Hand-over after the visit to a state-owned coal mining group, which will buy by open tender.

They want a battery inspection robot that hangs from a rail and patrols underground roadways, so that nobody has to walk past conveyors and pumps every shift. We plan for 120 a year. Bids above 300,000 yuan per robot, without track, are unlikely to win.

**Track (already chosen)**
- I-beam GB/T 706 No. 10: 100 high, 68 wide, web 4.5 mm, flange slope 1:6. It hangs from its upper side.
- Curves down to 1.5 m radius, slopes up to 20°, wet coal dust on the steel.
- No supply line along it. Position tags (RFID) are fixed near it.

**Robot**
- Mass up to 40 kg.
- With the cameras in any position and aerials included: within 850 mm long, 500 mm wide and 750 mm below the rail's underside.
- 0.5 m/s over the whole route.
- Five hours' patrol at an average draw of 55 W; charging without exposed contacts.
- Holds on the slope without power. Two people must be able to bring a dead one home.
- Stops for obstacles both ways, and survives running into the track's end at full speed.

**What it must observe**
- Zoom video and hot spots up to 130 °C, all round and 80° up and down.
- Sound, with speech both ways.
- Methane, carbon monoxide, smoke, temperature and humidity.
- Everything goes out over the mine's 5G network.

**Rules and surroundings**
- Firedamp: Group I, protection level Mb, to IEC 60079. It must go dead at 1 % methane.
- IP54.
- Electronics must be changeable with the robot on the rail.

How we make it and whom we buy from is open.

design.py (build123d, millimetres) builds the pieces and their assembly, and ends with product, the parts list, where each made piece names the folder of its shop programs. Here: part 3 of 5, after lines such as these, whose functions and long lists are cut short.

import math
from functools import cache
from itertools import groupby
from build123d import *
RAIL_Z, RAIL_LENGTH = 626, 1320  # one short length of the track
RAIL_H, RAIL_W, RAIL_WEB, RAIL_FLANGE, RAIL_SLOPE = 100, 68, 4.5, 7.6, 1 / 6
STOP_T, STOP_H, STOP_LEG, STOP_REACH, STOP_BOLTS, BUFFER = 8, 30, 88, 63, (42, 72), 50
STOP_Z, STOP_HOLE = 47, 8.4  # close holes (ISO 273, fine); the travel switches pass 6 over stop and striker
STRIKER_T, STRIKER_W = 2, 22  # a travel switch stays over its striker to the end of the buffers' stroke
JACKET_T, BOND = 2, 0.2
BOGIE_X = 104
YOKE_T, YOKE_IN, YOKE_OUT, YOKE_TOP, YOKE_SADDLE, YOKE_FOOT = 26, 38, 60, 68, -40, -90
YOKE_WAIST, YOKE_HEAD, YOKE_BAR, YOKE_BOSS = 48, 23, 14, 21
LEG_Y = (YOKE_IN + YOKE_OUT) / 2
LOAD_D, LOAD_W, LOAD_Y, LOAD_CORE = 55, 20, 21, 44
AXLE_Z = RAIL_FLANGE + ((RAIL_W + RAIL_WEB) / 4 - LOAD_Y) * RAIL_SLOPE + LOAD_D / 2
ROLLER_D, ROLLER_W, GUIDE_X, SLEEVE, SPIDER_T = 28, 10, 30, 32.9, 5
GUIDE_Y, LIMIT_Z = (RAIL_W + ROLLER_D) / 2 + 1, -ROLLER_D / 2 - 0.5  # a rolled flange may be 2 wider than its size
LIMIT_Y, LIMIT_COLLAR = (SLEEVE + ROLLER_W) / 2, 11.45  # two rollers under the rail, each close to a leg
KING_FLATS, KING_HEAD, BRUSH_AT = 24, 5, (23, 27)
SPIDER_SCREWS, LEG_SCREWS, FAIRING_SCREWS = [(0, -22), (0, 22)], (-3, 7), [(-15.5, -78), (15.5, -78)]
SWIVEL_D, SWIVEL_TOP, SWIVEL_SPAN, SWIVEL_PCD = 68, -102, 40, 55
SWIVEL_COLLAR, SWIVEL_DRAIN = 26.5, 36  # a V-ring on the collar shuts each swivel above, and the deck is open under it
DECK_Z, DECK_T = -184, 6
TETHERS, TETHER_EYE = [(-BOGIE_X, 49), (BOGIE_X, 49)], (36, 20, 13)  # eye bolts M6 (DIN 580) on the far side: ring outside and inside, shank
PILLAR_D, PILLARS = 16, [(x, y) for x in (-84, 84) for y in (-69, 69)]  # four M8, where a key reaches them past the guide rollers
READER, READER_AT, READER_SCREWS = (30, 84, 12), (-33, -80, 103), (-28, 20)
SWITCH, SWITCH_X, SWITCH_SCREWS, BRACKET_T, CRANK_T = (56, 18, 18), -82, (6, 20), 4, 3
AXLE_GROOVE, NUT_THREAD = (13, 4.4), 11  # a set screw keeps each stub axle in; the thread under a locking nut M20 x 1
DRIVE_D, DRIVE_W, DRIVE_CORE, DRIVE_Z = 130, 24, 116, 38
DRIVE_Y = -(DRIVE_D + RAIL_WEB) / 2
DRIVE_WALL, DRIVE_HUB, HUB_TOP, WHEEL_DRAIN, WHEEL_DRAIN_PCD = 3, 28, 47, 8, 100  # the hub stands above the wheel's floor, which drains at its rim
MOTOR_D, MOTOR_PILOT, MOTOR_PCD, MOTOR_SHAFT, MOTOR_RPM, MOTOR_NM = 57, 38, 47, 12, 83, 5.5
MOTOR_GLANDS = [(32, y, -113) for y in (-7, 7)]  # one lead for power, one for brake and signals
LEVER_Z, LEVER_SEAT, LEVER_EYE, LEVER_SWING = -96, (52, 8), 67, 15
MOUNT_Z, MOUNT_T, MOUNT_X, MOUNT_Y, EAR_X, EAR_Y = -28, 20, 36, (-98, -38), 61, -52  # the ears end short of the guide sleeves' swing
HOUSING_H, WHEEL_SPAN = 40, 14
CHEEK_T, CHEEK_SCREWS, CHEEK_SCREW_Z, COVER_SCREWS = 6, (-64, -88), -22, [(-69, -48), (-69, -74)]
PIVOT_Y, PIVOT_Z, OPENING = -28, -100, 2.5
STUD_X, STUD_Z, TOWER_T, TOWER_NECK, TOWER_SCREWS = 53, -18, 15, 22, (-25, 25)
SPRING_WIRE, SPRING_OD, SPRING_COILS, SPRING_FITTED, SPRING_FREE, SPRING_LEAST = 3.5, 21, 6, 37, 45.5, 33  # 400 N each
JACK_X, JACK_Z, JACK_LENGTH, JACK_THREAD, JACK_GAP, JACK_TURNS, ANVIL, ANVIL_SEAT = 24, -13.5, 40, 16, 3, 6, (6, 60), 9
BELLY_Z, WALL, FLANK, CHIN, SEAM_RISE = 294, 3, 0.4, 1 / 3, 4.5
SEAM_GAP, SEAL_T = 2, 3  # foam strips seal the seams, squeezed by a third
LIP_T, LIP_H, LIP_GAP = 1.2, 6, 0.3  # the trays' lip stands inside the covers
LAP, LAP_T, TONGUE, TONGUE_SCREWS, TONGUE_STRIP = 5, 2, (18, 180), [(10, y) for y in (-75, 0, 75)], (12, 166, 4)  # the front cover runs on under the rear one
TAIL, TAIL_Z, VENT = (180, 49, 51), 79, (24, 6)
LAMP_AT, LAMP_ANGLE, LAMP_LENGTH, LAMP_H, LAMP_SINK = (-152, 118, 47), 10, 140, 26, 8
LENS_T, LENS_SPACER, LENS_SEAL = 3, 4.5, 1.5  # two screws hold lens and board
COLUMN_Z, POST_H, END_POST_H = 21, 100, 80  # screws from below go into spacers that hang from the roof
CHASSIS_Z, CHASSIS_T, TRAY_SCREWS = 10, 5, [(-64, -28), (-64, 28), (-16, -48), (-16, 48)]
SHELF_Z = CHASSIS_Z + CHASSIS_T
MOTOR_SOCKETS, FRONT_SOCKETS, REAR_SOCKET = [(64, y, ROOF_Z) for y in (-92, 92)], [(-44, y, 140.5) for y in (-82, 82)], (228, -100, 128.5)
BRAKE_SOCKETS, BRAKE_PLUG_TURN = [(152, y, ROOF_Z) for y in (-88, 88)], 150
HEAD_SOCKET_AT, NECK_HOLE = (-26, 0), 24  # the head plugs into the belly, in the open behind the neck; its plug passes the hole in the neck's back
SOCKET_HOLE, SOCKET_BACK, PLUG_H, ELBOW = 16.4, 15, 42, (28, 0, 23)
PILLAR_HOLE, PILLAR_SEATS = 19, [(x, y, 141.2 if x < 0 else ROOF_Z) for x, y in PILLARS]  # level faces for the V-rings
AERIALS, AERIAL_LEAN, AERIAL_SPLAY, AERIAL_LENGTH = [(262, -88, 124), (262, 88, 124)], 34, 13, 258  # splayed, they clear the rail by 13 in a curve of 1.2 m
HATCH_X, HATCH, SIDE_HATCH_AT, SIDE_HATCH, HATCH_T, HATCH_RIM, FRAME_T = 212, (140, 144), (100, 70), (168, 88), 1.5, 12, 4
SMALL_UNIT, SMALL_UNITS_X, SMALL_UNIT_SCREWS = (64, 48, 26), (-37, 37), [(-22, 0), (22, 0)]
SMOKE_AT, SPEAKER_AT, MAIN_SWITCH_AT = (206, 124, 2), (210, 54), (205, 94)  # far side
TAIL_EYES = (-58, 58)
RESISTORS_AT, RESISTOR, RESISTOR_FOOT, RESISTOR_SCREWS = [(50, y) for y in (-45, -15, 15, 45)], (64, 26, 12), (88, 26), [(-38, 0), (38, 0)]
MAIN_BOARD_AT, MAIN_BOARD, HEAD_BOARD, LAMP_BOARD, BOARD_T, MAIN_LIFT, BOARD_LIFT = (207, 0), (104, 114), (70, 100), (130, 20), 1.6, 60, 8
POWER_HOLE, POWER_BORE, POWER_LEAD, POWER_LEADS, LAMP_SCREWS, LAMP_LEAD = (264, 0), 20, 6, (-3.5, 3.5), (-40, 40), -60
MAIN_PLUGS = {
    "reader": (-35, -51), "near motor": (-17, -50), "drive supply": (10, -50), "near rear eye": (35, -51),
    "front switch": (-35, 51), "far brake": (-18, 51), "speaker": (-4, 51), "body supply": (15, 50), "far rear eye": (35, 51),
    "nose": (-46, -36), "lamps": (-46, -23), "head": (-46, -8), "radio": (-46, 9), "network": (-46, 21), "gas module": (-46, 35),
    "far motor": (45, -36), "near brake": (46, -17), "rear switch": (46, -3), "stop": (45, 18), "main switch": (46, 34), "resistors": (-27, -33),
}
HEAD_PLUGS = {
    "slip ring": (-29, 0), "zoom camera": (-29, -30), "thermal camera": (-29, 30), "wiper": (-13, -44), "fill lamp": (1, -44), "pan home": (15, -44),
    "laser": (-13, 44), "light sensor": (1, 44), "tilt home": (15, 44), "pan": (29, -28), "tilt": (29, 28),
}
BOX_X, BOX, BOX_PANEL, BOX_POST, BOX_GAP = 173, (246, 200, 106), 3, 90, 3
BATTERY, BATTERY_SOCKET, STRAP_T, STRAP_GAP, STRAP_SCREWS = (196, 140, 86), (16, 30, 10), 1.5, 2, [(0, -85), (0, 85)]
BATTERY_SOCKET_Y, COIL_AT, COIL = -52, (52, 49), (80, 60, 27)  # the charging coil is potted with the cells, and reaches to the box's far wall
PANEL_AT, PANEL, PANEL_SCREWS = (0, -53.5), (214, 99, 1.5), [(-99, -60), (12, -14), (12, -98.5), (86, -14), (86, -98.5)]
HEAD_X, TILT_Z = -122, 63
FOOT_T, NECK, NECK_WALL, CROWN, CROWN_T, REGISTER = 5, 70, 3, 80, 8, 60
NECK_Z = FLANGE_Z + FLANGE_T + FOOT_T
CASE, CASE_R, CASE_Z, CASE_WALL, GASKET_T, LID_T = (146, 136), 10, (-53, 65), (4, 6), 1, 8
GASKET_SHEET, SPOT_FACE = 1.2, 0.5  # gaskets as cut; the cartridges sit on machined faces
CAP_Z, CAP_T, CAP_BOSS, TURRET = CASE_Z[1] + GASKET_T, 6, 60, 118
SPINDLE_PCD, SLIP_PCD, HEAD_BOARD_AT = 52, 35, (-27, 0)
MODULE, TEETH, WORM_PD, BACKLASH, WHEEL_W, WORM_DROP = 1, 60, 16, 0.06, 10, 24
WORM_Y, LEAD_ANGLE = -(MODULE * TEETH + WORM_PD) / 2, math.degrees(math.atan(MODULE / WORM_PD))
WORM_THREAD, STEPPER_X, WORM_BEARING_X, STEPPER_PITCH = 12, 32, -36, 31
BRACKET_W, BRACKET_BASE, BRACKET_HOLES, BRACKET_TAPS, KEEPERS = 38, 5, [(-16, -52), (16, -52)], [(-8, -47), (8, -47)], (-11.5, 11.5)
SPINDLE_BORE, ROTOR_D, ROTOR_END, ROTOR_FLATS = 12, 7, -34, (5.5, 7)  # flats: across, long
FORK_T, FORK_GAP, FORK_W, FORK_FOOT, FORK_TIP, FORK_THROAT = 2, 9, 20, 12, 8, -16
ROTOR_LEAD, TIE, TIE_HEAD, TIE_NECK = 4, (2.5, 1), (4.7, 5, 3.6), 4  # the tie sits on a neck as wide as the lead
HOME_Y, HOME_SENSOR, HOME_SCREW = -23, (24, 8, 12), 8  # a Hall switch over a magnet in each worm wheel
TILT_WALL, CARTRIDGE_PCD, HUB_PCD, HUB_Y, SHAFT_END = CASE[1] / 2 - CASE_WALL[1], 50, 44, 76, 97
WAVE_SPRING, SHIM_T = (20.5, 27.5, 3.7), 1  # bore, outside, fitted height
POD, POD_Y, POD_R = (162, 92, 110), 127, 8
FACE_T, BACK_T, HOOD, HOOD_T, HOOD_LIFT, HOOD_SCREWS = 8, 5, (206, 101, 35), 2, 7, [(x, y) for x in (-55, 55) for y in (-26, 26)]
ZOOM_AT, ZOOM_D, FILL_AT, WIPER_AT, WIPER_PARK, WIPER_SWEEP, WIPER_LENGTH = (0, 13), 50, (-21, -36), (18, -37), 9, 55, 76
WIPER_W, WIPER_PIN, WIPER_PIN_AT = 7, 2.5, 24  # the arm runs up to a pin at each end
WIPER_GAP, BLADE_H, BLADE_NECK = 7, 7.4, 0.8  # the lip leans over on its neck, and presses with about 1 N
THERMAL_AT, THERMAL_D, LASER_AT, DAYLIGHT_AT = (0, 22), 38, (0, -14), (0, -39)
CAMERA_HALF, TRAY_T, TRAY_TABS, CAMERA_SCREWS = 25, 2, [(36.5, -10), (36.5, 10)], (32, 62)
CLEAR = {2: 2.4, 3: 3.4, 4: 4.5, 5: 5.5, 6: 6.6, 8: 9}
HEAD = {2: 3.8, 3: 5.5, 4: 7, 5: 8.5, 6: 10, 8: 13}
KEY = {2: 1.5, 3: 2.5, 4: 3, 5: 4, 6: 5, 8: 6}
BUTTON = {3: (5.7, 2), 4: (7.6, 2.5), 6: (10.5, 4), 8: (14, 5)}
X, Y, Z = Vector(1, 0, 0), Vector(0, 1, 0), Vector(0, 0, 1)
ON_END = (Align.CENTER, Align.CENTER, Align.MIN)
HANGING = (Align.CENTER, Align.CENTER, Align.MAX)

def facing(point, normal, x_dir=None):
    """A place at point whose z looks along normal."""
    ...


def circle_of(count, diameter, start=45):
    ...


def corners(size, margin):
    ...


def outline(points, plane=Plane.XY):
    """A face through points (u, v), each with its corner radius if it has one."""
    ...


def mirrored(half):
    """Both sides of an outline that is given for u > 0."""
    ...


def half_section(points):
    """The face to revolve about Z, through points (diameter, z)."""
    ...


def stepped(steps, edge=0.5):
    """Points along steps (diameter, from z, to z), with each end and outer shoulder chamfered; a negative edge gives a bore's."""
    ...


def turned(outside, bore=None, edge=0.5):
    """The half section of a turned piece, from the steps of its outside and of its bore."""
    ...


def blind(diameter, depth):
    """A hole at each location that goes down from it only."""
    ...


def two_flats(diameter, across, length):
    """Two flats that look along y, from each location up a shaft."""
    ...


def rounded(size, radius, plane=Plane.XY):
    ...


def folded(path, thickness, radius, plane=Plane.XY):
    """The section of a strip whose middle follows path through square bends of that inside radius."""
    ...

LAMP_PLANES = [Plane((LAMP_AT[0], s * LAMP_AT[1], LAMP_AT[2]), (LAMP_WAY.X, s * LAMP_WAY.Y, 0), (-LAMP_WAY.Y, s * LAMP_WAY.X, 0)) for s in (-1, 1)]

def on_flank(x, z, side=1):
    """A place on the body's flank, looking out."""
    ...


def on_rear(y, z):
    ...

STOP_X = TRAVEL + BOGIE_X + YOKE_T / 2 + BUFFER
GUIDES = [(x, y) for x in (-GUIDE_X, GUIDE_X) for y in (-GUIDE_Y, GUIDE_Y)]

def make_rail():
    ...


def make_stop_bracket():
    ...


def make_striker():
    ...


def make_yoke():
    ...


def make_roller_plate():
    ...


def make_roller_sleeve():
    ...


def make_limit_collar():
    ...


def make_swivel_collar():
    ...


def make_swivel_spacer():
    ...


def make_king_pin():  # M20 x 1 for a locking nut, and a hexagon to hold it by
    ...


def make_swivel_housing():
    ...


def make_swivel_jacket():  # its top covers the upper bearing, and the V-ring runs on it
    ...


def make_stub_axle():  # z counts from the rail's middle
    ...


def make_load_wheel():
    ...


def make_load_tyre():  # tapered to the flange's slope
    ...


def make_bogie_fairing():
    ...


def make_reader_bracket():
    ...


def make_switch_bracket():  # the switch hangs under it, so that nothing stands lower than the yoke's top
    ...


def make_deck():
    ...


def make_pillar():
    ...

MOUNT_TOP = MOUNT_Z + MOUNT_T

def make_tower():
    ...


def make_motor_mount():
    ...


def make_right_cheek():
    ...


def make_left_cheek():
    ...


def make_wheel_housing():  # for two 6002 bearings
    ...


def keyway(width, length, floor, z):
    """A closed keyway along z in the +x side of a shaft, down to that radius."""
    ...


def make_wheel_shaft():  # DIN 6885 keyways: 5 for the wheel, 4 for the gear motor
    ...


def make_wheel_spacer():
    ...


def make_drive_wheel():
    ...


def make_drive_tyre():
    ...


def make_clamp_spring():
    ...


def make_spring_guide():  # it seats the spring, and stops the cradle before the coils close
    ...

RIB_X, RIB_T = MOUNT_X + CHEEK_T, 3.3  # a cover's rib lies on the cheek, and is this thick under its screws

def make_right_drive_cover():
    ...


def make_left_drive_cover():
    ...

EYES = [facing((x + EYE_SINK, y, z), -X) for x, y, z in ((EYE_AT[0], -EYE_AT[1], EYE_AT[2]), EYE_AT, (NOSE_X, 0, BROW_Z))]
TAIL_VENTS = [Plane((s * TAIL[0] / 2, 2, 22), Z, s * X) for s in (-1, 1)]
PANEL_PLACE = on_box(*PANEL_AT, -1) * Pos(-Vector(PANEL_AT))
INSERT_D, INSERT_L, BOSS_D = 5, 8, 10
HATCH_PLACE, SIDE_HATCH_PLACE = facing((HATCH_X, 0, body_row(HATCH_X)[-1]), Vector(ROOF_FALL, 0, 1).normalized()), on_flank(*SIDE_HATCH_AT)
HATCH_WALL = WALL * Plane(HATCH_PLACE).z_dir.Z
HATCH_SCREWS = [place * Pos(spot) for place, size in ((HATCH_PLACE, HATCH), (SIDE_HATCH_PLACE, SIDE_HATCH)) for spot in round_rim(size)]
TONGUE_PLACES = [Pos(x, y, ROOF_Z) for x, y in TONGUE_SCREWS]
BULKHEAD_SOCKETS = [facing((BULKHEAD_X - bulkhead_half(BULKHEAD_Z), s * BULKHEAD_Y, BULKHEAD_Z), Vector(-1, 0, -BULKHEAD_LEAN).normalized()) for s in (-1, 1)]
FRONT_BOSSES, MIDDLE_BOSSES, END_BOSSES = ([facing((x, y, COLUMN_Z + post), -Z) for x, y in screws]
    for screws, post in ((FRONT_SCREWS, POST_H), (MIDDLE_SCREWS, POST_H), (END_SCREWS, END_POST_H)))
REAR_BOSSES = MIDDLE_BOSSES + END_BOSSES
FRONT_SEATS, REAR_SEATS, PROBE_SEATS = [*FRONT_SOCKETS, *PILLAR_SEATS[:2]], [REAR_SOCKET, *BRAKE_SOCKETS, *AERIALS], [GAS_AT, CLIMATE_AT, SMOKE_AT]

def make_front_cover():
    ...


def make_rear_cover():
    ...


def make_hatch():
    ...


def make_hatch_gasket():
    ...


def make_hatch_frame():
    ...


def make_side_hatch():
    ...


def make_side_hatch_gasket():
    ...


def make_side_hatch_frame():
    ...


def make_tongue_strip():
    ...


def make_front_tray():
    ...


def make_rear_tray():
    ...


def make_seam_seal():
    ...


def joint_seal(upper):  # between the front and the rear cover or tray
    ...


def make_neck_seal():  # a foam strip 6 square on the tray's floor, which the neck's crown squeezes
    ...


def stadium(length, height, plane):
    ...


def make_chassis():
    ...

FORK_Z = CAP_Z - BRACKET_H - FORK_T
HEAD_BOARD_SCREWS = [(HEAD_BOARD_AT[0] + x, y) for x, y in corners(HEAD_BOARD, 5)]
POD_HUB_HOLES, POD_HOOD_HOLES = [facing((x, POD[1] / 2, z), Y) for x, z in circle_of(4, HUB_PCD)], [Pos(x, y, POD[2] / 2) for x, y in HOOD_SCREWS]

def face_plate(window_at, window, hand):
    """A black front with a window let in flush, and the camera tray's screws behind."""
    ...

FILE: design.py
def make_thermal_face():
    with BuildPart() as face:
        add(face_plate(THERMAL_AT, THERMAL_D, -1))
        with Locations(LASER_AT):
            Hole(10)
        with Locations(DAYLIGHT_AT):
            Hole(4)
    return face.part


def make_camera_tray():
    side = CAMERA_HALF + TRAY_T / 2
    with BuildPart() as tray:
        extrude(folded([(42, -TRAY_T / 2), (side, -TRAY_T / 2), (side, -72)], TRAY_T, TRAY_T, Plane.XZ), 17, both=True)
        with Locations(*TRAY_TABS):
            blind(CLEAR[3], TRAY_T)
        with Locations(*[facing((side, 0, -z), X) for z in CAMERA_SCREWS]):
            Hole(CLEAR[3] / 2, TRAY_T)
    return tray.part


def make_hood():
    side, low = (HOOD[1] - HOOD_T) / 2, HOOD_T - HOOD[2]
    with BuildPart() as hood:
        extrude(folded([(-side, low), (-side, HOOD_T / 2), (side, HOOD_T / 2), (side, low)], HOOD_T, 4, Plane.YZ), HOOD[0] / 2, both=True)
        fillet(hood.edges().filter_by(Axis.Y).group_by(Axis.Z)[0], 9)
        with Locations(*HOOD_SCREWS):
            Hole(CLEAR[4] / 2)
    return hood.part


def make_wiper_arm():
    with BuildPart() as arm:
        extrude(outline(mirrored([(7, -8, 6), (7, 6, 8), (WIPER_W / 2, 18, 20), (WIPER_W / 2, WIPER_LENGTH, 3)])), 6)
        Hole(2)
        with Locations(facing((0, -8, 3), -Y)):
            blind(3, 8)
    return arm.part


# ---------------------------------------------------------------- bought parts

def hexagon(across_flats, z=0):
    with BuildSketch(Plane.XY.offset(z)) as shape:
        RegularPolygon(across_flats / 2, 6, major_radius=False)
    return shape.sketch


def screw(size, length, head, top, key):
    """A shank under a head, given by its points (diameter, z), with a hexagon socket."""
    with BuildPart() as part:
        revolve(half_section([(0, -length), (size * 0.78, -length), (size, size * 0.12 - length), *head, (0, top)]), Axis.Z)
        extrude(hexagon(key, top), -0.4 * size, mode=Mode.SUBTRACT)
    return part.part


@cache
def cap_screw(size, length):
    return screw(size, length, [(size, 0), (HEAD[size], 0), (HEAD[size], size * 0.9), (HEAD[size] - size * 0.2, size)], size, KEY[size])


@cache
def sunk_screw(size, length):
    return screw(size, length, [(size, -0.62 * size), (2.24 * size, 0)], 0, 0.63 * size)


@cache
def button_screw(size, length):
    head, key = BUTTON[size]
    return screw(size, length, [(size, 0), (head, 0), (head, 0.08 * size), (0.84 * head, 0.32 * size), (0.85 * size, 0.55 * size)], 0.55 * size, key)


@cache
def set_screw(size, length):
    return screw(size, length, [(size, 0)], 0, size / 2)


@cache
def tapping_screw(size, length):
    return screw(size, length, [(size, 0), (1.9 * size, 0), (1.9 * size, 0.45 * size), (1.3 * size, 0.8 * size)], 0.8 * size, 0.6 * size)


def make_shoulder_screw():
    return screw(8, 38, [(8, -25), (9.97, -25), (9.97, 0), (16, 0), (16, 6.4), (14.8, 7)], 7, 5)


@cache
def ring(bore, outside, height):
    with BuildPart() as part:
        Cylinder(outside / 2, height, align=ON_END)
        if bore:
            Hole(bore / 2)
    return part.part


@cache
def nut(size, flats, height, collar=0):
    with BuildPart() as part:
        extrude(hexagon(flats), height)
        if collar:
            Cylinder(flats * 0.46, height + collar, align=ON_END)
        Hole(size / 2)
    return part.part


@cache
def slotted_nut(size, outside, height):
    with BuildPart() as part:
        revolve(half_section([(size, 0), (outside - 6, 0), (outside, 1.7), (outside, height), (size, height)]), Axis.Z)
        with PolarLocations(outside / 2, 4):
            Box(4, 4, 2 * height + 1, mode=Mode.SUBTRACT)
    return part.part


@cache
def body_of(*points):
    """A round part through points (diameter, z)."""
    with BuildPart() as part:
        revolve(half_section(points), Axis.Z)
    return part.part


def insert(size, length):
    return body_of((size, 0), (size + 1, 0), (size + 1, -length), (size, -length))


def inner_ring(bore, outside, width):
    land = bore + 0.32 * (outside - bore)
    return body_of((land, 0), (land, width), *stepped([(bore, 0, width)], -0.3)[::-1])


def outer_ring(bore, outside, width):
    land = bore + 0.32 * (outside - bore) + 0.6
    return body_of((land, width), (land, 0), *stepped([(outside, 0, width)], 0.3))


def circlip(groove, thickness, width, lug):
    """An external circlip as it sits in its groove, with its gap toward -y."""
    with BuildPart() as clip:
        with BuildSketch():
            with Locations((0, 0.2 * width)):
                Circle(groove / 2 + 0.8 * width)
            with Locations((0, -groove / 2)):
                Rectangle(0.85 * groove, 2 * lug)
            Circle(groove / 2 + lug, mode=Mode.INTERSECT)
            Circle(groove / 2, mode=Mode.SUBTRACT)
            Rectangle(groove / 4, groove, align=(Align.CENTER, Align.MAX), mode=Mode.SUBTRACT)
            with Locations(*[circle_of(1, groove + lug, angle)[0] for angle in (246, 294)]):
                Circle(0.16 * lug, mode=Mode.SUBTRACT)
        extrude(amount=thickness)
    return clip.part


def make_home_sensor():
    with BuildPart() as sensor:
        Box(*HOME_SENSOR, align=HANGING)
        with Locations(facing((HOME_SCREW, 0, -HOME_SENSOR[2]), -Z)):
            CounterBoreHole(CLEAR[3] / 2, 3, 6, HOME_SENSOR[2])
    return sensor.part


def make_wave_spring():
    return ring(*WAVE_SPRING)


def make_stud():
    return body_of((0, 0), (8, 0), (8, -210), (0, -210))


def make_pivot_bush():
    return body_of((10, 1), (18, 1), (18, 0), (12, 0), (12, -6), (10, -6))


def lip_seal(shaft, outside, width):
    bore = shaft - 0.4  # the lip as it is before the shaft widens it
    return body_of((outside, 0), (outside, width), (bore + 1, width), (bore, width - 1), (bore, 1), (bore + 2, 1), (bore + 2, width - 1.5),
        (outside - 2.4, width - 1.5), (outside - 2.4, 0))


@cache
def parallel_key(width, length):
    with BuildPart() as key:
        extrude(keyway(width, length, 0, 0), width)
    return key.part


@cache
def standoff(size, flats, height, stud=0):
    with BuildPart() as part:
        extrude(hexagon(flats), height)
        if stud:
            Cylinder(size / 2, stud, align=HANGING)
        with Locations(Pos(0, 0, height), *[facing((0, 0, 0), -Z)] * (not stud)):
            blind(size, min(height - 1.5, 3 * size))
    return part.part


def make_buffer():
    return body_of((0, -20), (8, -20), (8, 0), (30, 0), (30, BUFFER), (0, BUFFER))


def make_earth_brush():  # its bristles sweep the rail's underside, which is left bare
    reach = 0.3 - YOKE_SADDLE - SPIDER_T
    with BuildPart() as brush:
        revolve(half_section([(0, -SPIDER_T), (4, -SPIDER_T), (4, 0), (7, 0), (7, 18), (4, 18), (4, reach), (0, reach)]), Axis.Z)
        extrude(hexagon(8), 5)
    return brush.part


def v_ring(shaft):
    return body_of(*[(shaft + more, z) for more, z in ((-0.5, 4.2), (4, 4.2), (4, 2.2), (7, 0.4), (7, -0.4), (5.5, -0.4), (-0.5, 1.8))])


def make_grommet():
    hole, top = POWER_BORE, CHASSIS_T
    return body_of((15, -2.5), (hole - 0.5, -2.5), (hole + 1.6, 0), (hole, 0), (hole, top), (hole + 5, top), (hole + 5, top + 2), (15, top + 2))


def cable_seal(hole, wall, lead, spots, barb=2):
    """A rubber grommet for a hole in a wall under z = 0, as it is before the hole squeezes it round a lead at each spot."""
    waist = hole + (1.4 if barb else 0.7)
    behind = [(hole - 1, -wall - barb), (waist + barb, -wall)] if barb else []
    with BuildPart() as plug:
        revolve(half_section([(0, -wall - barb), *behind, (waist, -wall), (waist, 0), (waist + 4, 0), (waist + 4, 2), (0, 2)]), Axis.Z)
        with Locations(*spots):
            Hole(lead / 2)
    return plug.part


def make_strap_pad():
    with BuildPart() as pad:
        Box(20, 120, 3, align=ON_END)
    return pad.part


def make_vent_filter():
    with BuildPart() as plug:
        extrude(stadium(VENT[0] + 1, VENT[1] + 1, Plane.XY), WALL, dir=-Z)
    return plug.part


def dowel(diameter, length):
    with BuildPart() as pin:
        revolve(turned([(diameter, 0, length)], edge=diameter / 10), Axis.Z)
    return pin.part


@cache
def make_socket():  # M12 x 1, for a 16 hole in a panel
    with BuildPart() as body:
        Cylinder(8, SOCKET_BACK, align=HANGING)
        extrude(hexagon(20), 4)
        with Locations((0, 0, 4)):
            blind(12, 9)
    return body.part


def make_straight_plug():
    return body_of((0, -5), (12, -5), (12, 4), (15, 4), (15, 15), (12, 15), (12, 17), (14, 17), (14, 32), (10, PLUG_H), (0, PLUG_H))


@cache
def make_angled_plug():
    with BuildPart() as body:
        revolve(turned([(12, -5, 4), (15, 4, 15), (13, 15, ELBOW[2] + 7)]), Axis.Z)
        with Locations(facing(ELBOW, X)):
            Cylinder(5.5, ELBOW[0], align=HANGING)
    return body.part


def eye_bolt(size, length):  # its eye is 10 above its collar's underside
    with BuildPart() as bolt:
        revolve(half_section([(0, -length), (size, -length), (size, 0), (2 * size, 0), (2 * size, 5), (0, 5)]), Axis.Z)
        with Locations(facing((0, 0, 10), X)):
            Cylinder(7, 3)
            Hole(4, 3)
    return bolt.part


def make_tether_eye():
    outside, eye, shank = TETHER_EYE
    with BuildPart() as bolt:
        revolve(half_section([(0, -shank), (6, -shank), (6, 0), (eye, 0), (eye, 2.7), (4.5, 6), (0, 6)]), Axis.Z)
        with Locations(facing((0, 0, outside / 2 + 0.5), Y)):
            Torus((outside + eye) / 4, (outside - eye) / 4)
    return bolt.part


def make_travel_motor():
    """Planetary gearbox, brushless motor, spring brake and encoder in one line."""
    low, high = (LEVER_Z + s * LEVER_SEAT[1] / 2 for s in (-1, 1))
    with BuildPart() as motor:
        revolve(turned([(50, -140, -126), (55, -126, -106), (MOTOR_D, -106, low), (LEVER_SEAT[0], low, high), (56, high, -64), (MOTOR_D, -64, -54), (56, -54, -12),
            (MOTOR_D, -12, 0), (MOTOR_PILOT - 0.03, 0, 2)]), Axis.Z)
        with Locations(*[facing(gland, X) for gland in MOTOR_GLANDS]):
            Cylinder(6, 12, align=HANGING)
        with Locations((0, 0, 2)):
            blind(MOTOR_SHAFT + 0.1, 20)
        with Locations(*circle_of(4, MOTOR_PCD)):
            blind(5, 10)
    return motor.part


def make_brake_lever():  # its cam and return spring lie inside the brake
    with BuildPart() as lever:
        Cylinder(MOTOR_D / 2, LEVER_SEAT[1] - 0.2)
        with BuildSketch():
            SlotCenterPoint((LEVER_EYE / 2, 0), (LEVER_EYE, 0), 12)
        extrude(amount=1.5, both=True)
        Hole(LEVER_SEAT[0] / 2 + 0.05)
        with Locations((LEVER_EYE, 0)):
            Hole(3.5)
    return lever.part


def make_travel_motor_shaft():
    with BuildPart() as shaft:
        revolve(turned([(MOTOR_SHAFT - 0.02, -18, 24)]), Axis.Z)
        extrude(keyway(4, 16, 3.5, 14), 4)
    return shaft.part


def make_stepper():
    with BuildPart() as motor:
        Box(42.3, 42.3, 20, align=HANGING)
        chamfer(motor.edges().filter_by(Axis.Z), 4.5)
        Cylinder(11, 2, align=ON_END)
        with Locations((0, 0, 2)):
            blind(5.1, 18)
        with Locations(*corners((STEPPER_PITCH, STEPPER_PITCH), 0)):
            blind(3, 4.5)
    return motor.part


def flatted_shaft(diameter, start, end, flat):
    with BuildPart() as shaft:
        revolve(turned([(diameter - 0.02, start, end)], edge=0.3), Axis.Z)
        with Locations((0.5 - diameter / 2, 0, end)):
            Box(2, diameter, flat, align=(Align.MAX, Align.CENTER, Align.MAX), mode=Mode.SUBTRACT)
    return shaft.part


def make_wiper_motor():
    with BuildPart() as motor:
        revolve(turned([(21, -58, -27), (22, -27, 0), (11.96, 0, 1.8)], edge=0.3), Axis.Z)
        with Locations((0, 0, 1.8)):
            blind(4.1, 12)
        with Locations(*circle_of(3, 17, 90)):
            blind(2, 5)
    return motor.part


def make_slip_ring():
    with BuildPart() as stator:
        revolve(half_section([(7.1, -26), (22, -26), (22, 0), (44, 0), (44, 2.5), (22, 2.5), (22, 9), (0, 9), (0, 4), (16.2, 4), (16.2, -20), (7.1, -20)]), Axis.Z)
        with Locations(*circle_of(3, SLIP_PCD, 0)):
            Hole(CLEAR[3] / 2)
    return stator.part


def make_slip_ring_rotor():
    with BuildPart() as rotor:
        revolve(half_section([(0, ROTOR_END), (ROTOR_D, ROTOR_END), (ROTOR_D, -19.95), (16, -19.95), (16, 3.95), (0, 3.95)]), Axis.Z)
        with Locations((0, 0, ROTOR_END)):
            two_flats(ROTOR_D, *ROTOR_FLATS)
    return rotor.part


def make_lead_tie():  # drawn tight round the fork's neck and the lead under it
    loop = lambda t: outline(mirrored([(ROTOR_LEAD / 2 + t, -ROTOR_LEAD - t, ROTOR_LEAD / 2 + t), (ROTOR_LEAD / 2 + t, FORK_T + t, t)]), Plane.YZ)
    with BuildPart() as tie:
        extrude(loop(TIE[1]), TIE[0] / 2, both=True)
        extrude(loop(0), TIE[0] / 2, both=True, mode=Mode.SUBTRACT)
        with Locations((0, 0, FORK_T)):
            Box(*TIE_HEAD, align=ON_END)
    return tie.part


def cased(size, holes, screw_size, depth, radius=2):
    """A sealed unit that stands on z = 0, with tapped holes at the places given."""
    with BuildPart() as case:
        extrude(rounded(size, radius), size[2])
        with Locations(*holes):
            blind(screw_size, depth)
    return case.part


def boxed(size, sockets, fins=0, screws=()):
    """A boxed unit with a row of sockets in its top, fins if it runs warm, and tapped holes in its back if it has no foot."""
    with BuildPart() as unit:
        extrude(rounded(size, 2), size[2])
        with Locations((0, 0, size[2])):
            with GridLocations(size[0] / sockets, 0, sockets, 1):
                Box(12, 11, 3, align=ON_END)
            if fins:
                with Locations(*[(0, s * (11 + 5 * k)) for s in (-1, 1) for k in range(fins)]):
                    Box(size[0] - 8, 2.5, 4, align=HANGING, mode=Mode.SUBTRACT)
        for x, y in screws:
            with Locations(facing((x, y, 0), -Z)):
                blind(4, 8)
    return unit.part


def footed(case, foot, screws):
    with BuildPart() as unit:
        extrude(rounded(foot, 3), 2)
        with Locations(*screws):
            Hole(CLEAR[4] / 2)
        add(case)
    return unit.part


def make_braking_resistor():
    with BuildPart() as case:
        Box(*RESISTOR, align=ON_END)
    return footed(case.part, RESISTOR_FOOT, RESISTOR_SCREWS)


def make_battery():
    with BuildPart() as pack:
        Box(*BATTERY, align=ON_END)
        fillet(pack.edges().filter_by(Axis.X), 3)
        with Locations(((BATTERY[0] - BATTERY_SOCKET[0]) / 2, BATTERY_SOCKET_Y, BATTERY[2])):
            Box(*BATTERY_SOCKET, align=ON_END)
        extrude(rounded(COIL, 4, Plane(facing((COIL_AT[0], BATTERY[1] / 2, COIL_AT[1]), Y))), COIL[2])
    return pack.part


def make_aerial():
    with BuildPart() as aerial:
        revolve(half_section([(0, -11), (12, -11), (12, 0), (19, 0), (19, 8), (15, 10), (15, 14), (0, 14)]), Axis.Z)
        with Locations(Pos(0, 0, 14) * Rot(0, AERIAL_LEAN, 0)):
            Sphere(8.2)
            Cone(7, 5, AERIAL_LENGTH, align=ON_END)
        fillet(aerial.edges().sort_by(Axis.Z)[-1], 3)
    return aerial.part


def panel_part(thread, behind, *head):
    """A round unit that is held in a wall by a nut, with its head through points (diameter, z)."""
    return body_of((0, -behind), (thread, -behind), (thread, 0), *head, (0, head[-1][1]))


def make_stop_body():
    return body_of((0, -34), (15, -34), (15, -12), (16, -12), (16, 0), (20, 0), (20, 5), (12.2, 5), (12.2, -4), (0, -4))


def make_stop_head():
    return body_of((0, 0), (12, 0), (12, 13), (26, 13), (30, 16), (30, 23), (24, 26), (0, 27))


def make_speaker():
    return body_of((0, -16), (24, -16), (24, -8), (46, -3), (50, -3), (50, 0), (45, 0), (16, -5), (0, -4))


def camera(size, front, lens):
    with BuildPart() as block:
        with Locations((0, 0, -front)):
            Box(*size, align=HANGING)
        fillet(block.edges().filter_by(Axis.Z), 3)
        with Locations((0, 0, -3)):
            Cylinder(lens / 2, front - 3, align=HANGING)
            blind(lens - 6, 2)
        with Locations(*[facing((CAMERA_HALF, 0, -z), X) for z in CAMERA_SCREWS]):
            blind(3, 5)
    return block.part


def make_wiper_blade():
    half = [(0.25, -BLADE_H), (1.3, -4), (BLADE_NECK / 2, -4), (BLADE_NECK / 2, -1.5), (2.5, -1.5), (2.5, 0)]
    with BuildPart() as blade:
        extrude(outline(mirrored(half), Plane.XZ.offset(-26)), WIPER_LENGTH - 29, dir=Y)
    return blade.part


# ---------------------------------------------------------------- where it all sits

CARRIAGE, BODY, HEAD_AT = Pos(0, 0, RAIL_Z), Pos(0, 0, BELLY_Z), Pos(HEAD_X, 0, TILT_Z)
SIDES, TURNS, FLIP = (-1, 1), (Rot(0, 0, 0), Rot(0, 0, 180)), Rot(180, 0, 0)
STOPS = [CARRIAGE * turn * Pos(STOP_X, 0, STOP_Z) * flip * Pos(0, -RAIL_WEB / 2, 0) for turn in TURNS for flip in (Rot(0, 0, 0), FLIP)]
BOGIES = [CARRIAGE * turn * Pos(-BOGIE_X, 0, 0) for turn in TURNS]
AXLES = [bogie * facing((0, 0, AXLE_Z), s * Y) for bogie in BOGIES for s in SIDES]
GUIDE_FEET = [bogie * Pos(x, y, YOKE_SADDLE + SPIDER_T) for bogie in BOGIES for x, y in GUIDES]
LIMITS = [bogie * facing((0, 0, LIMIT_Z), Y) for bogie in BOGIES]
LIMIT_ROLLERS = [limit * Pos(0, 0, s * LIMIT_Y) for limit in LIMITS for s in SIDES]
CRADLES = [CARRIAGE * turn for turn in TURNS]
WHEELS = [CARRIAGE * Pos(0, s * -DRIVE_Y, 0) for s in SIDES]
PIVOTS = [cradle * facing((0, PIVOT_Y, PIVOT_Z), s * X) for cradle in CRADLES for s in SIDES]
SPRINGS = [cradle * facing((s * STUD_X, 0, STUD_Z), -Y) for cradle in CRADLES for s in SIDES]
ANVILS = [cradle * facing((-JACK_X, MOUNT_Y[1] - ANVIL_SEAT, JACK_Z), Y) for cradle in CRADLES]
JACKS = [anvil * Pos(0, 0, ANVIL[1] + JACK_GAP + JACK_LENGTH) for anvil in ANVILS[::-1]]
READER_FOOT, SWITCH_FEET = BOGIES[0] * Pos(0, 0, YOKE_TOP), [bogie * Pos(0, LEG_Y, YOKE_TOP) for bogie in BOGIES]
SHELF, BOX_TOP = BODY * Pos(0, 0, SHELF_Z), BODY * Pos(BOX_X, 0, 0)
BOX_FLOOR = BOX_TOP * Pos(0, 0, WALL - BOX[2])
LAMPS = [BODY * plane.location for plane in LAMP_PLANES]
TAIL_FOOT, ROOF, SIDE = BODY * on_rear(0, TAIL_Z), BODY * HATCH_PLACE, BODY * SIDE_HATCH_PLACE
TAIL_AT, PANEL_FACE, LENS_Z = TAIL_FOOT * Pos(0, 0, SEAM_GAP), BOX_TOP * PANEL_PLACE * Pos(0, 0, PANEL[2]), BOARD_T + LENS_SPACER - LAMP_SINK
ROOF_SOCKETS = [*[BODY * Pos(at) * TURNS[1] for at in FRONT_SOCKETS], *[BODY * Pos(at) * Rot(0, 0, -s * BRAKE_PLUG_TURN) for s, at in zip(SIDES, BRAKE_SOCKETS)],
    BODY * Pos(REAR_SOCKET)]
POWER_SOCKETS, HATCH_UNITS = [BODY * Pos(at) for at in MOTOR_SOCKETS], [SIDE * Pos(x, 0, GASKET_T) * FLIP for x in SMALL_UNITS_X]
NOSE_SOCKETS, HEAD_SOCKET = [BODY * place for place in BULKHEAD_SOCKETS], BODY * facing((*HEAD_SOCKET_AT, 0), -Z, -X)
NOSE_PLUGS = [place * Rot(0, 0, -90) for place in NOSE_SOCKETS]
SQUEEZE, FOAM_Z = (GASKET_SHEET - GASKET_T) / 2, (SEAM_GAP - SEAL_T) / 2
SENSORS = [BODY * place for place in EYES] + [TAIL_AT * Pos(y, 0, TAIL[2]) for y in TAIL_EYES]
STOP_BUTTON, MAIN_SWITCH = TAIL_AT * Pos(0, 0, TAIL[2]), BODY * on_flank(*MAIN_SWITCH_AT)
SPEAKER = BODY * on_flank(*SPEAKER_AT) * Pos(0, 0, -WALL)
PROBES = [BODY * facing(at, -Z) for at in PROBE_SEATS]
MAIN_POSTS = [SHELF * Pos(MAIN_BOARD_AT[0] + x, y, 0) for x, y in corners(MAIN_BOARD, 5)]
NECK_FOOT, LID = HEAD_AT * Pos(0, 0, NECK_Z - FOOT_T), HEAD_AT * Pos(0, 0, CASE_Z[0] - SEAM_GAP)
HEAD_POSTS = [LID * Pos(spot) for spot in HEAD_BOARD_SCREWS]
WORM_DRIVES = [HEAD_AT * Pos(0, 0, CAP_Z), HEAD_AT * facing((0, TILT_WALL, 0), Y, -Z)]
WORMS = [drive * facing((0, WORM_Y, -WORM_DROP), X, Y) for drive in WORM_DRIVES]
STEPPERS = [drive * facing((STEPPER_X, WORM_Y, -WORM_DROP), -X, Y) for drive in WORM_DRIVES]
WORM_KEEPERS = [drive * facing((WORM_BEARING_X, WORM_Y, z - WORM_DROP), -X) for drive in WORM_DRIVES for z in KEEPERS]
HOMES = [drive * Pos(0, HOME_Y, -BRACKET_BASE) for drive in WORM_DRIVES]
FORK = HEAD_AT * Pos(0, 0, FORK_Z)
TILT_ENDS = [HEAD_AT * facing((0, 0, 0), s * Y, -Z) for s in SIDES]
PODS = [HEAD_AT * turn * Pos(0, -POD_Y, 0) for turn in TURNS]
FRONTS, BACKS = ([HEAD_AT * facing((way * (POD[0] / 2 + SEAM_GAP), s * POD_Y, 0), way * X, way * Y) for s in SIDES] for way in SIDES)
CAMERAS = [FRONTS[0] * Pos(ZOOM_AT), FRONTS[1] * Pos(THERMAL_AT) * TURNS[1]]
HOOD_POSTS = [pod * hole for pod in PODS for hole in POD_HOOD_HOLES]
WIPER = FRONTS[0] * Pos(WIPER_AT)
WIPER_ARM = WIPER * Rot(0, 0, -WIPER_PARK) * Pos(0, 0, FACE_T + WIPER_GAP)

BOGIE, CRADLE, DRIVE_WHEEL, WORM = ["front bogie", "rear bogie"], ["near cradle", "far cradle"], ["near drive wheel", "far drive wheel"], ["pan worm", "tilt worm"]
LOAD_WHEEL, GUIDE, LIMIT = ([f"{name} {k + 1}" for k in range(count)] for name, count in (("load wheel", 4), ("guide roller", 8), ("limit roller", 4)))
JACK, LEVER = ["near jack screw", "far jack screw"], ["near brake lever", "far brake lever"]
copies, bodies = {}, {"rail": []}


def lay(name, shape, places, body):
    """The copies of a piece at their places; a list of bodies shares them out evenly."""
    places, body = places if isinstance(places, list) else [places], body if isinstance(body, list) else [body]
    copies[name] = {f"{name}-{k + 1}": place for k, place in enumerate(places)}
    for k, copy in enumerate(copies[name]):
        bodies.setdefault(body[k * len(body) // len(places)], []).append(copy)
    return [place * shape for place in places]


def each(frames, *offsets):
    """Every offset in every frame; a number is a shift along z, a pair or triple a point."""
    frames = frames if isinstance(frames, list) else [frames]
    return [frame * (o if isinstance(o, Location) else Pos(o) if isinstance(o, tuple) else Pos(0, 0, o)) for frame in frames for o in offsets]


def at_height(points, z, way=1):
    return [facing((x, y, z), way * Z) for x, y in points]


def share(name, k=0, of=1):
    """The k-th of so many even shares of a piece's copies."""
    names = list(copies[name])
    return names[k * len(names) // of:(k + 1) * len(names) // of]


def paired(first, second, how):
    a, b = share(first), share(second)
    return [[copy, b[k * len(b) // len(a)], how] for k, copy in enumerate(a)]


def point(place, x=0, y=0, z=0):
    return [round(v, 3) for v in (place * Pos(x, y, z)).position]


def way_of(place, local=Z):
    return [round(v, 5) for v in (place * Pos(local)).position - place.position]


def hinge(name, on, place, **more):
    return {"name": name, "type": "hinge", "on": on, "moves": name, "at": point(place), "axis": way_of(place), **more}


def put(names, way=None, travel=150):
    """A step of the assembly."""
    return {"put": names if isinstance(names, list) else [names], **({"from": list(way), "travel": travel} if way is not None else {})}


def fit(name, k=0, of=1, way=Z, travel=50):
    """Steps that bring a share of a piece's copies in, each along its own way."""
    ways = {}
    for copy in share(name, k, of):
        ways.setdefault(tuple(way_of(copies[name][copy], way)), []).append(copy)
    return [put(names, direction, travel) for direction, names in ways.items()]


def bearing_in(name, k=0, of=1, way=Z, travel=150):
    inner, outer = share(name + " inner", k, of), share(name + " outer", k, of)
    return [put([a, b], way_of(copies[name + " inner"][a], way), travel) for a, b in zip(inner, outer)]


def group(name, *steps):
    return {"group": name, "steps": [step for some in steps for step in (some if isinstance(some, list) else [some])]}


def cable(diameter, *path, finish="black rubber", bight=False):
    """A cable that runs straight from corner to corner of a path of (body, point), and rounds each corner widely; with a bight, it hangs free from body to body."""
    if bight:
        first, second = (cable(diameter, *run, finish=finish) for _, run in groupby(path, lambda corner: corner[0]))
        return {**first, "through": first["through"] + second["through"]}
    spots = [Vector(spot) for _, spot in path]
    ways = [(b - a).normalized() for a, b in zip(spots, spots[1:])]
    through = [(path[0][0], spots[0], ways[0])]
    for (body, _), spot, before, after in zip(path[1:], spots[1:], ways, ways[1:]):
        reach = 3.5 * diameter * math.tan(math.radians(before.get_angle(after)) / 2)
        through += [(body, spot - before * reach, before), (body, spot + after * reach, after)] if reach > 0.01 else [(body, spot, after)]
    through.append((path[-1][0], spots[-1], ways[-1]))
    return {"d": diameter, "finish": finish, "through": [[body, [round(v, 2) for v in spot], [round(v, 4) for v in way]] for body, spot, way in through]}


def twin(*path, bight=False):
    """A red and a black lead side by side."""
    return [cable(1.2, *[(body, Vector(spot) + Vector(s, s, s) * 0.45) for body, spot in path], finish=colour, bight=bight)
        for s, colour in zip(SIDES, ("red rubber", "black rubber"))]


def on(body, place, *points):
    return [(body, point(place, *p)) for p in points]


def inside(*points):
    return on("frame", BODY, *points)


def to_bulkhead(k):
    """The end of a path that comes down into a plug on the bulkhead."""
    return on("frame", NOSE_PLUGS[k], (ELBOW[0] + 20, *ELBOW[1:]), ELBOW)


def plug(name, level, along=0):
    """The end of a path that comes down from a level into a socket of the main board."""
    x, y = MAIN_BOARD_AT[0] + MAIN_PLUGS[name][0] + along, MAIN_PLUGS[name][1]
    return inside((x, y, level), (x, y, SHELF_Z + MAIN_LIFT + BOARD_T))


def socket(place, size, k, count, reach):
    """The end of a path that goes straight into the k-th socket of a boxed unit."""
    x, top = size[0] / count * (k - (count - 1) / 2), size[2] + 3
    return on("frame", place, (x, 0, top + reach), (x, 0, top))

def head_plug(name, level):
    x, y = HEAD_BOARD_AT[0] + HEAD_PLUGS[name][0], HEAD_PLUGS[name][1]
    return on("pan", HEAD_AT, (x, y, level), (x, y, CASE_Z[0] - SEAM_GAP + BOARD_LIFT + BOARD_T))


def made(name, material, finish, threads=(), **more):
    return {name: {"folder": name.lower().replace(" ", "_"), "material": material, "finish": finish, **({"threads": list(threads)} if threads else {}), **more}}


def antistatic(name, material, paint):
    """An outer plastic piece. It wears conductive paint inside and out, on which its screws, posts or inserts bear and earth it (IEC 60079-0, 7.4)."""
    return made(name, material, paint.replace("paint", "antistatic conductive paint"))


def bought(what, *names, **more):
    return {name: {"bought": what, **more} for name in names}


def rustless(what, *names):
    return bought(f"{what} stainless A2", *names, finish="stainless steel")


def thread(d, pitch, start, end, male=False):
    start, end = (p if isinstance(p, tuple) else (0, 0, p) for p in (start, end))
    return {"male": male, "d": d, "pitch": pitch, "from": list(start), "to": list(end)}


def nut_piece(name, d, pitch, height, grams, material="brass"):
    return bought(f"lock nut M{d} x {pitch}", name, material=material, finish="nickel", grams=grams, threads=[thread(d, pitch, 0, height)])


def post_piece(name, height, grams):
    return bought(f"hexagon standoff M4 x {height}, stud 8", name, material="aluminium", finish="aluminium", grams=grams,
        threads=[thread(4, 0.7, 0, -8, True), thread(4, 0.7, height, height - 12)])


def socket_piece(kind, *names):
    return bought(f"M12 panel socket with leads, {kind}, IP67, M16 x 1.5", *names, material="brass", finish="nickel", grams=20,
        threads=[thread(16, 1.5, 0, -SOCKET_BACK, True), thread(12, 1, 4, -5)])


def plug_piece(kind, *names):
    return bought(f"M12 cable plug, {kind}, IP67", *names, material="PA6", finish="black plastic", grams=14, threads=[thread(12, 1, 4, -5, True)])


def bearing_piece(name, number):
    return bought(f"BEARING {number}", name + " inner", name + " outer")


if __name__ == "__main__":
    lower_swivel, load_bearings, wheel_bearings = SWIVEL_TOP - 24 - SWIVEL_SPAN, (LOAD_Y - LOAD_W / 2, LOAD_Y + LOAD_W / 2 - 8), (0, 9 + WHEEL_SPAN)
    assembly = Compound(children=[
        *lay("Rail", make_rail(), CARRIAGE, "rail"),  # Rail
        *lay("Stop bracket", make_stop_bracket(), STOPS, "rail"),  # Stop bracket
        *lay("Striker", make_striker(), STOPS[::2], "rail"),  # Striker
        *lay("Stop bolt", cap_screw(8, 35), each(STOPS[::2], *[facing((x, -STOP_T - STRIKER_T, 0), -Y) for x in STOP_BOLTS]), "rail"),  # Stop bolt
        *lay("Stop nut", nut(8, 13, 6.8, 2.4), each(STOPS[1::2], *[facing((x, -STOP_T, 0), -Y) for x in STOP_BOLTS]), "rail"),  # Stop nut
        *lay("Buffer", make_buffer(), each(STOPS, facing((0, RAIL_WEB / 2 - LEG_Y, 0), -X)), "rail"),  # Buffer
        *lay("Buffer nut", nut(8, 13, 6.8, 2.4), each(STOPS, facing((STOP_T, RAIL_WEB / 2 - LEG_Y, 0), X)), "rail"),  # Buffer nut

        *lay("Yoke", make_yoke(), BOGIES, BOGIE),  # Yoke
        *lay("Roller plate", make_roller_plate(), each(BOGIES, YOKE_SADDLE), BOGIE),  # Roller plate
        *lay("Roller plate screw", cap_screw(5, 12), each(BOGIES, *at_height(SPIDER_SCREWS, YOKE_SADDLE + SPIDER_T)), BOGIE),  # Roller plate screw
        *lay("Earth brush", make_earth_brush(), each(BOGIES, (*BRUSH_AT, YOKE_SADDLE + SPIDER_T)), BOGIE),  # Earth brush
        *lay("King pin", make_king_pin(), each(BOGIES, YOKE_SADDLE + SPIDER_T), BOGIE),  # King pin
        *lay("Swivel collar", make_swivel_collar(), each(BOGIES, SWIVEL_TOP), BOGIE),  # Swivel collar
        *lay("Swivel spacer", make_swivel_spacer(), each(BOGIES, lower_swivel + 12), BOGIE),  # Swivel spacer
        *lay("Swivel bearing inner", inner_ring(20, 42, 12), each(BOGIES, lower_swivel, SWIVEL_TOP - 12), BOGIE),  # Swivel bearing inner
        *lay("Swivel bearing outer", outer_ring(20, 42, 12), each(BOGIES, lower_swivel, SWIVEL_TOP - 12), "frame"),  # Swivel bearing outer
        *lay("Swivel nut", slotted_nut(20, 32, 9.6), each(BOGIES, facing((0, 0, lower_swivel), -Z)), BOGIE),  # Swivel nut
        *lay("Swivel housing", make_swivel_housing(), each(BOGIES, DECK_Z + DECK_T), "frame"),  # Swivel housing
        *lay("Swivel jacket", make_swivel_jacket(), each(BOGIES, DECK_Z + DECK_T), "frame"),  # Swivel jacket
        *lay("Swivel seal", v_ring(SWIVEL_COLLAR), each(BOGIES, SWIVEL_TOP + JACKET_T), BOGIE),  # Swivel seal
        *lay("Swivel screw", sunk_screw(6, 20), each(BOGIES, *at_height(circle_of(4, SWIVEL_PCD), DECK_Z, -1)), "frame"),  # Swivel screw
        *lay("Stub axle", make_stub_axle(), AXLES, BOGIE),  # Stub axle
        *lay("Axle set screw", set_screw(4, 6), each(BOGIES, *[facing((-AXLE_GROOVE[0] / 2 - 6, s * LEG_Y, AXLE_Z), -X) for s in SIDES]), BOGIE),  # Axle set screw
        *lay("Axle circlip", circlip(9.6, 1, 1.8, 3.3), each(AXLES, load_bearings[0] - 1), BOGIE),  # Axle circlip
        *lay("Load bearing inner", inner_ring(10, 26, 8), each(AXLES, *load_bearings), BOGIE),  # Load bearing inner
        *lay("Load bearing outer", outer_ring(10, 26, 8), each(AXLES, *load_bearings), LOAD_WHEEL),  # Load bearing outer
        *lay("Load wheel", make_load_wheel(), each(AXLES, load_bearings[0]), LOAD_WHEEL),  # Load wheel
        *lay("Load tyre", make_load_tyre(), each(AXLES, load_bearings[0]), LOAD_WHEEL),  # Load tyre
        *lay("Guide sleeve", make_roller_sleeve(), GUIDE_FEET, BOGIE),  # Guide sleeve
        *lay("Guide roller inner", ring(8, 13.5, ROLLER_W), each(GUIDE_FEET, SLEEVE), BOGIE),  # Guide roller inner
        *lay("Guide roller outer", ring(14, ROLLER_D, ROLLER_W - 1), each(GUIDE_FEET, SLEEVE + 0.5), GUIDE),  # Guide roller outer
        *lay("Guide bolt", cap_screw(8, 60), each(GUIDE_FEET, SLEEVE + ROLLER_W), BOGIE),  # Guide bolt
        *lay("Guide nut", nut(8, 13, 6.8, 2.4), each(GUIDE_FEET, facing((0, 0, -SPIDER_T), -Z)), BOGIE),  # Guide nut
        *lay("Limit sleeve", make_roller_sleeve(), each(LIMITS, -SLEEVE / 2), BOGIE),  # Limit sleeve
        *lay("Limit collar", make_limit_collar(), each(LIMITS, *[facing((0, 0, s * (SLEEVE / 2 + ROLLER_W)), s * Z) for s in SIDES]), BOGIE),  # Limit collar
        *lay("Limit roller inner", ring(8, 13.5, ROLLER_W), each(LIMIT_ROLLERS, -ROLLER_W / 2), BOGIE),  # Limit roller inner
        *lay("Limit roller outer", ring(14, ROLLER_D, ROLLER_W - 1), each(LIMIT_ROLLERS, 0.5 - ROLLER_W / 2), LIMIT),  # Limit roller outer
        *lay("Limit bolt", cap_screw(8, 110), each(LIMITS, YOKE_WAIST), BOGIE),  # Limit bolt
        *lay("Limit nut", nut(8, 13, 6.8, 2.4), each(LIMITS, facing((0, 0, -YOKE_WAIST), -Z)), BOGIE),  # Limit nut
        *lay("Bogie fairing", make_bogie_fairing(), BOGIES, BOGIE),  # Bogie fairing
        *lay("Fairing screw", button_screw(4, 10), each(BOGIES, *[facing((-YOKE_T / 2 - WALL, y, z), -X) for y, z in FAIRING_SCREWS]), BOGIE),  # Fairing screw
        *lay("Reader bracket", make_reader_bracket(), READER_FOOT, BOGIE[0]),  # Reader bracket
        *lay("RFID reader", cased(READER, at_height([(-3, y) for y in READER_SCREWS], 0, -1), 4, 8), BOGIES[0] * Pos(READER_AT), BOGIE[0]),  # RFID reader
        *lay("Reader bracket screw", cap_screw(4, 12), each(READER_FOOT, *[(x, -LEG_Y, BRACKET_T) for x in LEG_SCREWS]), BOGIE[0]),  # Reader bracket screw
        *lay("Reader screw", button_screw(4, 10), each(BOGIES[0] * Pos(READER_AT), *at_height([(-3, y) for y in READER_SCREWS], -BRACKET_T, -1)), BOGIE[0]),  # Reader screw
        *lay("Switch bracket", make_switch_bracket(), SWITCH_FEET, BOGIE),  # Switch bracket
        *lay("Travel switch", cased(SWITCH, at_height([(x, 0) for x in SWITCH_SCREWS], 0, -1), 4, 8), each(SWITCH_FEET, facing((SWITCH_X, 0, SWITCH[2]), -Z)), BOGIE),  # Travel switch
        *lay("Bracket screw", cap_screw(4, 10), each(SWITCH_FEET, *[(x, 0, CRANK_T) for x in LEG_SCREWS]), BOGIE),  # Bracket screw
        *lay("Sensor screw", button_screw(4, 10), each(SWITCH_FEET, *[(SWITCH_X + x, 0, SWITCH[2] + CRANK_T) for x in SWITCH_SCREWS]), BOGIE),  # Sensor screw

        *lay("Deck", make_deck(), CARRIAGE * Pos(0, 0, DECK_Z), "frame"),  # Deck
        *lay("Tether washer", ring(6.4, 18, 1.6), each(CARRIAGE, *at_height(TETHERS, DECK_Z + DECK_T)), "frame"),  # Tether washer
        *lay("Tether eye", make_tether_eye(), each(CARRIAGE, *at_height(TETHERS, DECK_Z + DECK_T + 1.6)), "frame"),  # Tether eye
        *lay("Tower", make_tower(), each(CRADLES, (STUD_X, 0, 0)), "frame"),  # Tower
        *lay("Tower screw", sunk_screw(6, 20), each(CRADLES, *at_height([(STUD_X, y) for y in TOWER_SCREWS], DECK_Z, -1)), "frame"),  # Tower screw
        *lay("Spring stud", make_stud(), each(SPRINGS[:2], 105), "frame"),  # Spring stud
        *lay("Stud nut", nut(8, 13, 6.8), each(SPRINGS, TOWER_NECK), "frame"),  # Stud nut
        *lay("Clamp spring", make_clamp_spring(), each(SPRINGS, -EAR_Y), "frame"),  # Clamp spring
        *lay("Spring guide", make_spring_guide(), each(SPRINGS, SPRING_FITTED - EAR_Y), "frame"),  # Spring guide
        *lay("Spring nut", nut(8, 13, 6.8, 2.4), each(SPRINGS, SPRING_FITTED - EAR_Y + 2), "frame"),  # Spring nut
        *lay("Pivot screw", make_shoulder_screw(), each(PIVOTS, STUD_X + TOWER_T / 2), "frame"),  # Pivot screw
        *lay("Pivot washer", ring(10.5, 20, 2), each(PIVOTS, STUD_X - TOWER_T / 2 - 2.3), "frame"),  # Pivot washer
        *lay("Pivot nut", nut(8, 13, 6.8, 2.4), each(PIVOTS, facing((0, 0, STUD_X + TOWER_T / 2 - 25), -Z)), "frame"),  # Pivot nut
        *lay("Pivot bush", make_pivot_bush(), each(PIVOTS, MOUNT_X + CHEEK_T), CRADLE),  # Pivot bush
        *lay("Motor mount", make_motor_mount(), each(CRADLES, MOUNT_Z), CRADLE),  # Motor mount
        *lay("Jack screw", set_screw(6, JACK_LENGTH), JACKS, JACK),  # Jack screw
        *lay("Jack pin", dowel(*ANVIL), ANVILS, CRADLE),  # Jack pin
        *lay("Left cheek", make_left_cheek(), each(CRADLES, (-MOUNT_X, 0, 0)), CRADLE),  # Left cheek
        *lay("Right cheek", make_right_cheek(), each(CRADLES, (MOUNT_X, 0, 0)), CRADLE),  # Right cheek
        *lay("Cheek screw", sunk_screw(5, 16), each(CRADLES, *[facing((s * (MOUNT_X + CHEEK_T), y, CHEEK_SCREW_Z), s * X) for s in SIDES for y in CHEEK_SCREWS]), CRADLE),  # Cheek screw
        *lay("Travel motor", make_travel_motor(), each(WHEELS, MOUNT_Z), CRADLE),  # Travel motor
        *lay("Travel motor shaft", make_travel_motor_shaft(), each(WHEELS, MOUNT_Z), DRIVE_WHEEL),  # Travel motor shaft
        *lay("Brake lever", make_brake_lever(), each(WHEELS, MOUNT_Z + LEVER_Z), LEVER),  # Brake lever
        *lay("Wheel housing", make_wheel_housing(), each(WHEELS, MOUNT_TOP), CRADLE),  # Wheel housing
        *lay("Motor screw", cap_screw(5, 35), each(WHEELS, *at_height(circle_of(4, MOTOR_PCD), MOUNT_TOP + 8)), CRADLE),  # Motor screw
        *lay("Wheel bearing inner", inner_ring(15, 32, 9), each(WHEELS, *wheel_bearings), DRIVE_WHEEL),  # Wheel bearing inner
        *lay("Wheel bearing outer", outer_ring(15, 32, 9), each(WHEELS, *wheel_bearings), CRADLE),  # Wheel bearing outer
        *lay("Wheel shaft", make_wheel_shaft(), WHEELS, DRIVE_WHEEL),  # Wheel shaft
        *lay("Wheel spacer", make_wheel_spacer(), each(WHEELS, 9), DRIVE_WHEEL),  # Wheel spacer
        *lay("Wheel key", parallel_key(5, 12), each(WHEELS, (4.5, 0, 39.5)), DRIVE_WHEEL),  # Wheel key
        *lay("Drive wheel", make_drive_wheel(), WHEELS, DRIVE_WHEEL),  # Drive wheel
        *lay("Drive tyre", make_drive_tyre(), each(WHEELS, DRIVE_Z), DRIVE_WHEEL),  # Drive tyre
        *lay("Wheel washer", ring(6.4, 25, 1.5), each(WHEELS, HUB_TOP), DRIVE_WHEEL),  # Wheel washer
        *lay("Wheel screw", cap_screw(6, 12), each(WHEELS, HUB_TOP + 1.5), DRIVE_WHEEL),  # Wheel screw
        *lay("Left drive cover", make_left_drive_cover(), CRADLES, CRADLE),  # Left drive cover
        *lay("Right drive cover", make_right_drive_cover(), CRADLES, CRADLE),  # Right drive cover
        *lay("Drive cover screw", button_screw(4, 10), each(CRADLES, *[facing((s * (RIB_X + RIB_T), y, z), s * X) for s in SIDES for y, z in COVER_SCREWS]), CRADLE),  # Drive cover screw

        *lay("Chassis", make_chassis(), BODY * Pos(0, 0, CHASSIS_Z), "frame"),  # Chassis
        *lay("Grommet", make_grommet(), BODY * Pos(*POWER_HOLE, CHASSIS_Z), "frame"),  # Grommet
        *lay("Pillar", make_pillar(), each(SHELF, *PILLARS), "frame"),  # Pillar
        *lay("Pillar foot screw", button_screw(8, 16), each(BODY, *at_height(PILLARS, CHASSIS_Z, -1)), "frame"),  # Pillar foot screw
        *lay("Deck screw", cap_screw(8, 20), each(CARRIAGE, *at_height(PILLARS, DECK_Z + DECK_T)), "frame"),  # Deck screw
        *lay("Front tray", make_front_tray(), BODY, "frame"),  # Front tray
        *lay("Front tray insert", insert(4, INSERT_L), each(BODY, *at_height(TRAY_SCREWS, CHASSIS_Z)), "frame"),  # Front tray insert
        *lay("Tray screw", cap_screw(4, 12), each(SHELF, *TRAY_SCREWS), "frame"),  # Tray screw
        *lay("Rear tray", make_rear_tray(), BODY, "frame"),  # Rear tray
        *lay("Front cover", make_front_cover(), BODY, "frame"),  # Front cover
        *lay("Front cover insert", insert(4, INSERT_L), each(BODY, *FRONT_BOSSES), "frame"),  # Front cover insert
        *lay("Rear cover", make_rear_cover(), BODY, "frame"),  # Rear cover
        *lay("Rear cover insert", insert(4, INSERT_L), each(BODY, *REAR_BOSSES), "frame"),  # Rear cover insert
        *lay("Seam seal", make_seam_seal(), BODY, "frame"),  # Seam seal
        *lay("Cover seal", joint_seal(True), BODY, "frame"),  # Cover seal
        *lay("Tray seal", joint_seal(False), BODY, "frame"),  # Tray seal
        *lay("Neck seal", make_neck_seal(), BODY * Pos(HEAD_X, 0, WALL), "frame"),  # Neck seal
        *lay("Battery lead seal", cable_seal(POWER_BORE, WALL, POWER_LEAD, [(0, y) for y in POWER_LEADS]), BODY * Pos(*POWER_HOLE, WALL), "frame"),  # Battery lead seal
        *lay("Lamp lead seal", cable_seal(9, WALL - 0.2, 3, [(0, 0)], 0), each(LAMPS, facing((LAMP_LEAD, 0, -LAMP_SINK - WALL), -Z)), "frame"),  # Lamp lead seal
        *lay("Vent filter", make_vent_filter(), each(TAIL_AT, *[vent.offset(-1).location for vent in TAIL_VENTS]), "frame"),  # Vent filter
        *lay("Tongue strip", make_tongue_strip(), BODY * TONGUE_PLACES[1] * Pos(0, 0, -WALL - LIP_GAP - LAP_T), "frame"),  # Tongue strip
        *lay("Tongue washer", ring(4.3, 9, 0.8), each(BODY, *TONGUE_PLACES), "frame"),  # Tongue washer
        *lay("Tongue screw", button_screw(4, 12), each(each(BODY, *TONGUE_PLACES), 0.8), "frame"),  # Tongue screw
        *lay("Hatch frame", make_hatch_frame(), each(ROOF, -HATCH_WALL), "frame"),  # Hatch frame
        *lay("Hatch gasket", make_hatch_gasket(), each(ROOF, -SQUEEZE), "frame"),  # Hatch gasket
        *lay("Hatch", make_hatch(), each(ROOF, GASKET_T), "frame"),  # Hatch
        *lay("Side hatch frame", make_side_hatch_frame(), each(SIDE, -WALL), "frame"),  # Side hatch frame
        *lay("Side hatch gasket", make_side_hatch_gasket(), each(SIDE, -SQUEEZE), "frame"),  # Side hatch gasket
        *lay("Side hatch", make_side_hatch(), each(SIDE, GASKET_T), "frame"),  # Side hatch
        *lay("Hatch washer", ring(4.3, 9, 0.8), each(each(BODY, *HATCH_SCREWS), GASKET_T + HATCH_T), "frame"),  # Hatch washer
        *lay("Hatch screw", button_screw(4, 12), each(each(BODY, *HATCH_SCREWS), GASKET_T + HATCH_T + 0.8), "frame"),  # Hatch screw
        *lay("Pillar seal", v_ring(PILLAR_D), each(BODY, *PILLAR_SEATS), "frame"),  # Pillar seal
        *lay("Cover post", standoff(4, 7, POST_H, 8), each(BODY, *FRONT_BOSSES, *MIDDLE_BOSSES), "frame"),  # Cover post
        *lay("End post", standoff(4, 7, END_POST_H, 8), each(BODY, *END_BOSSES), "frame"),  # End post
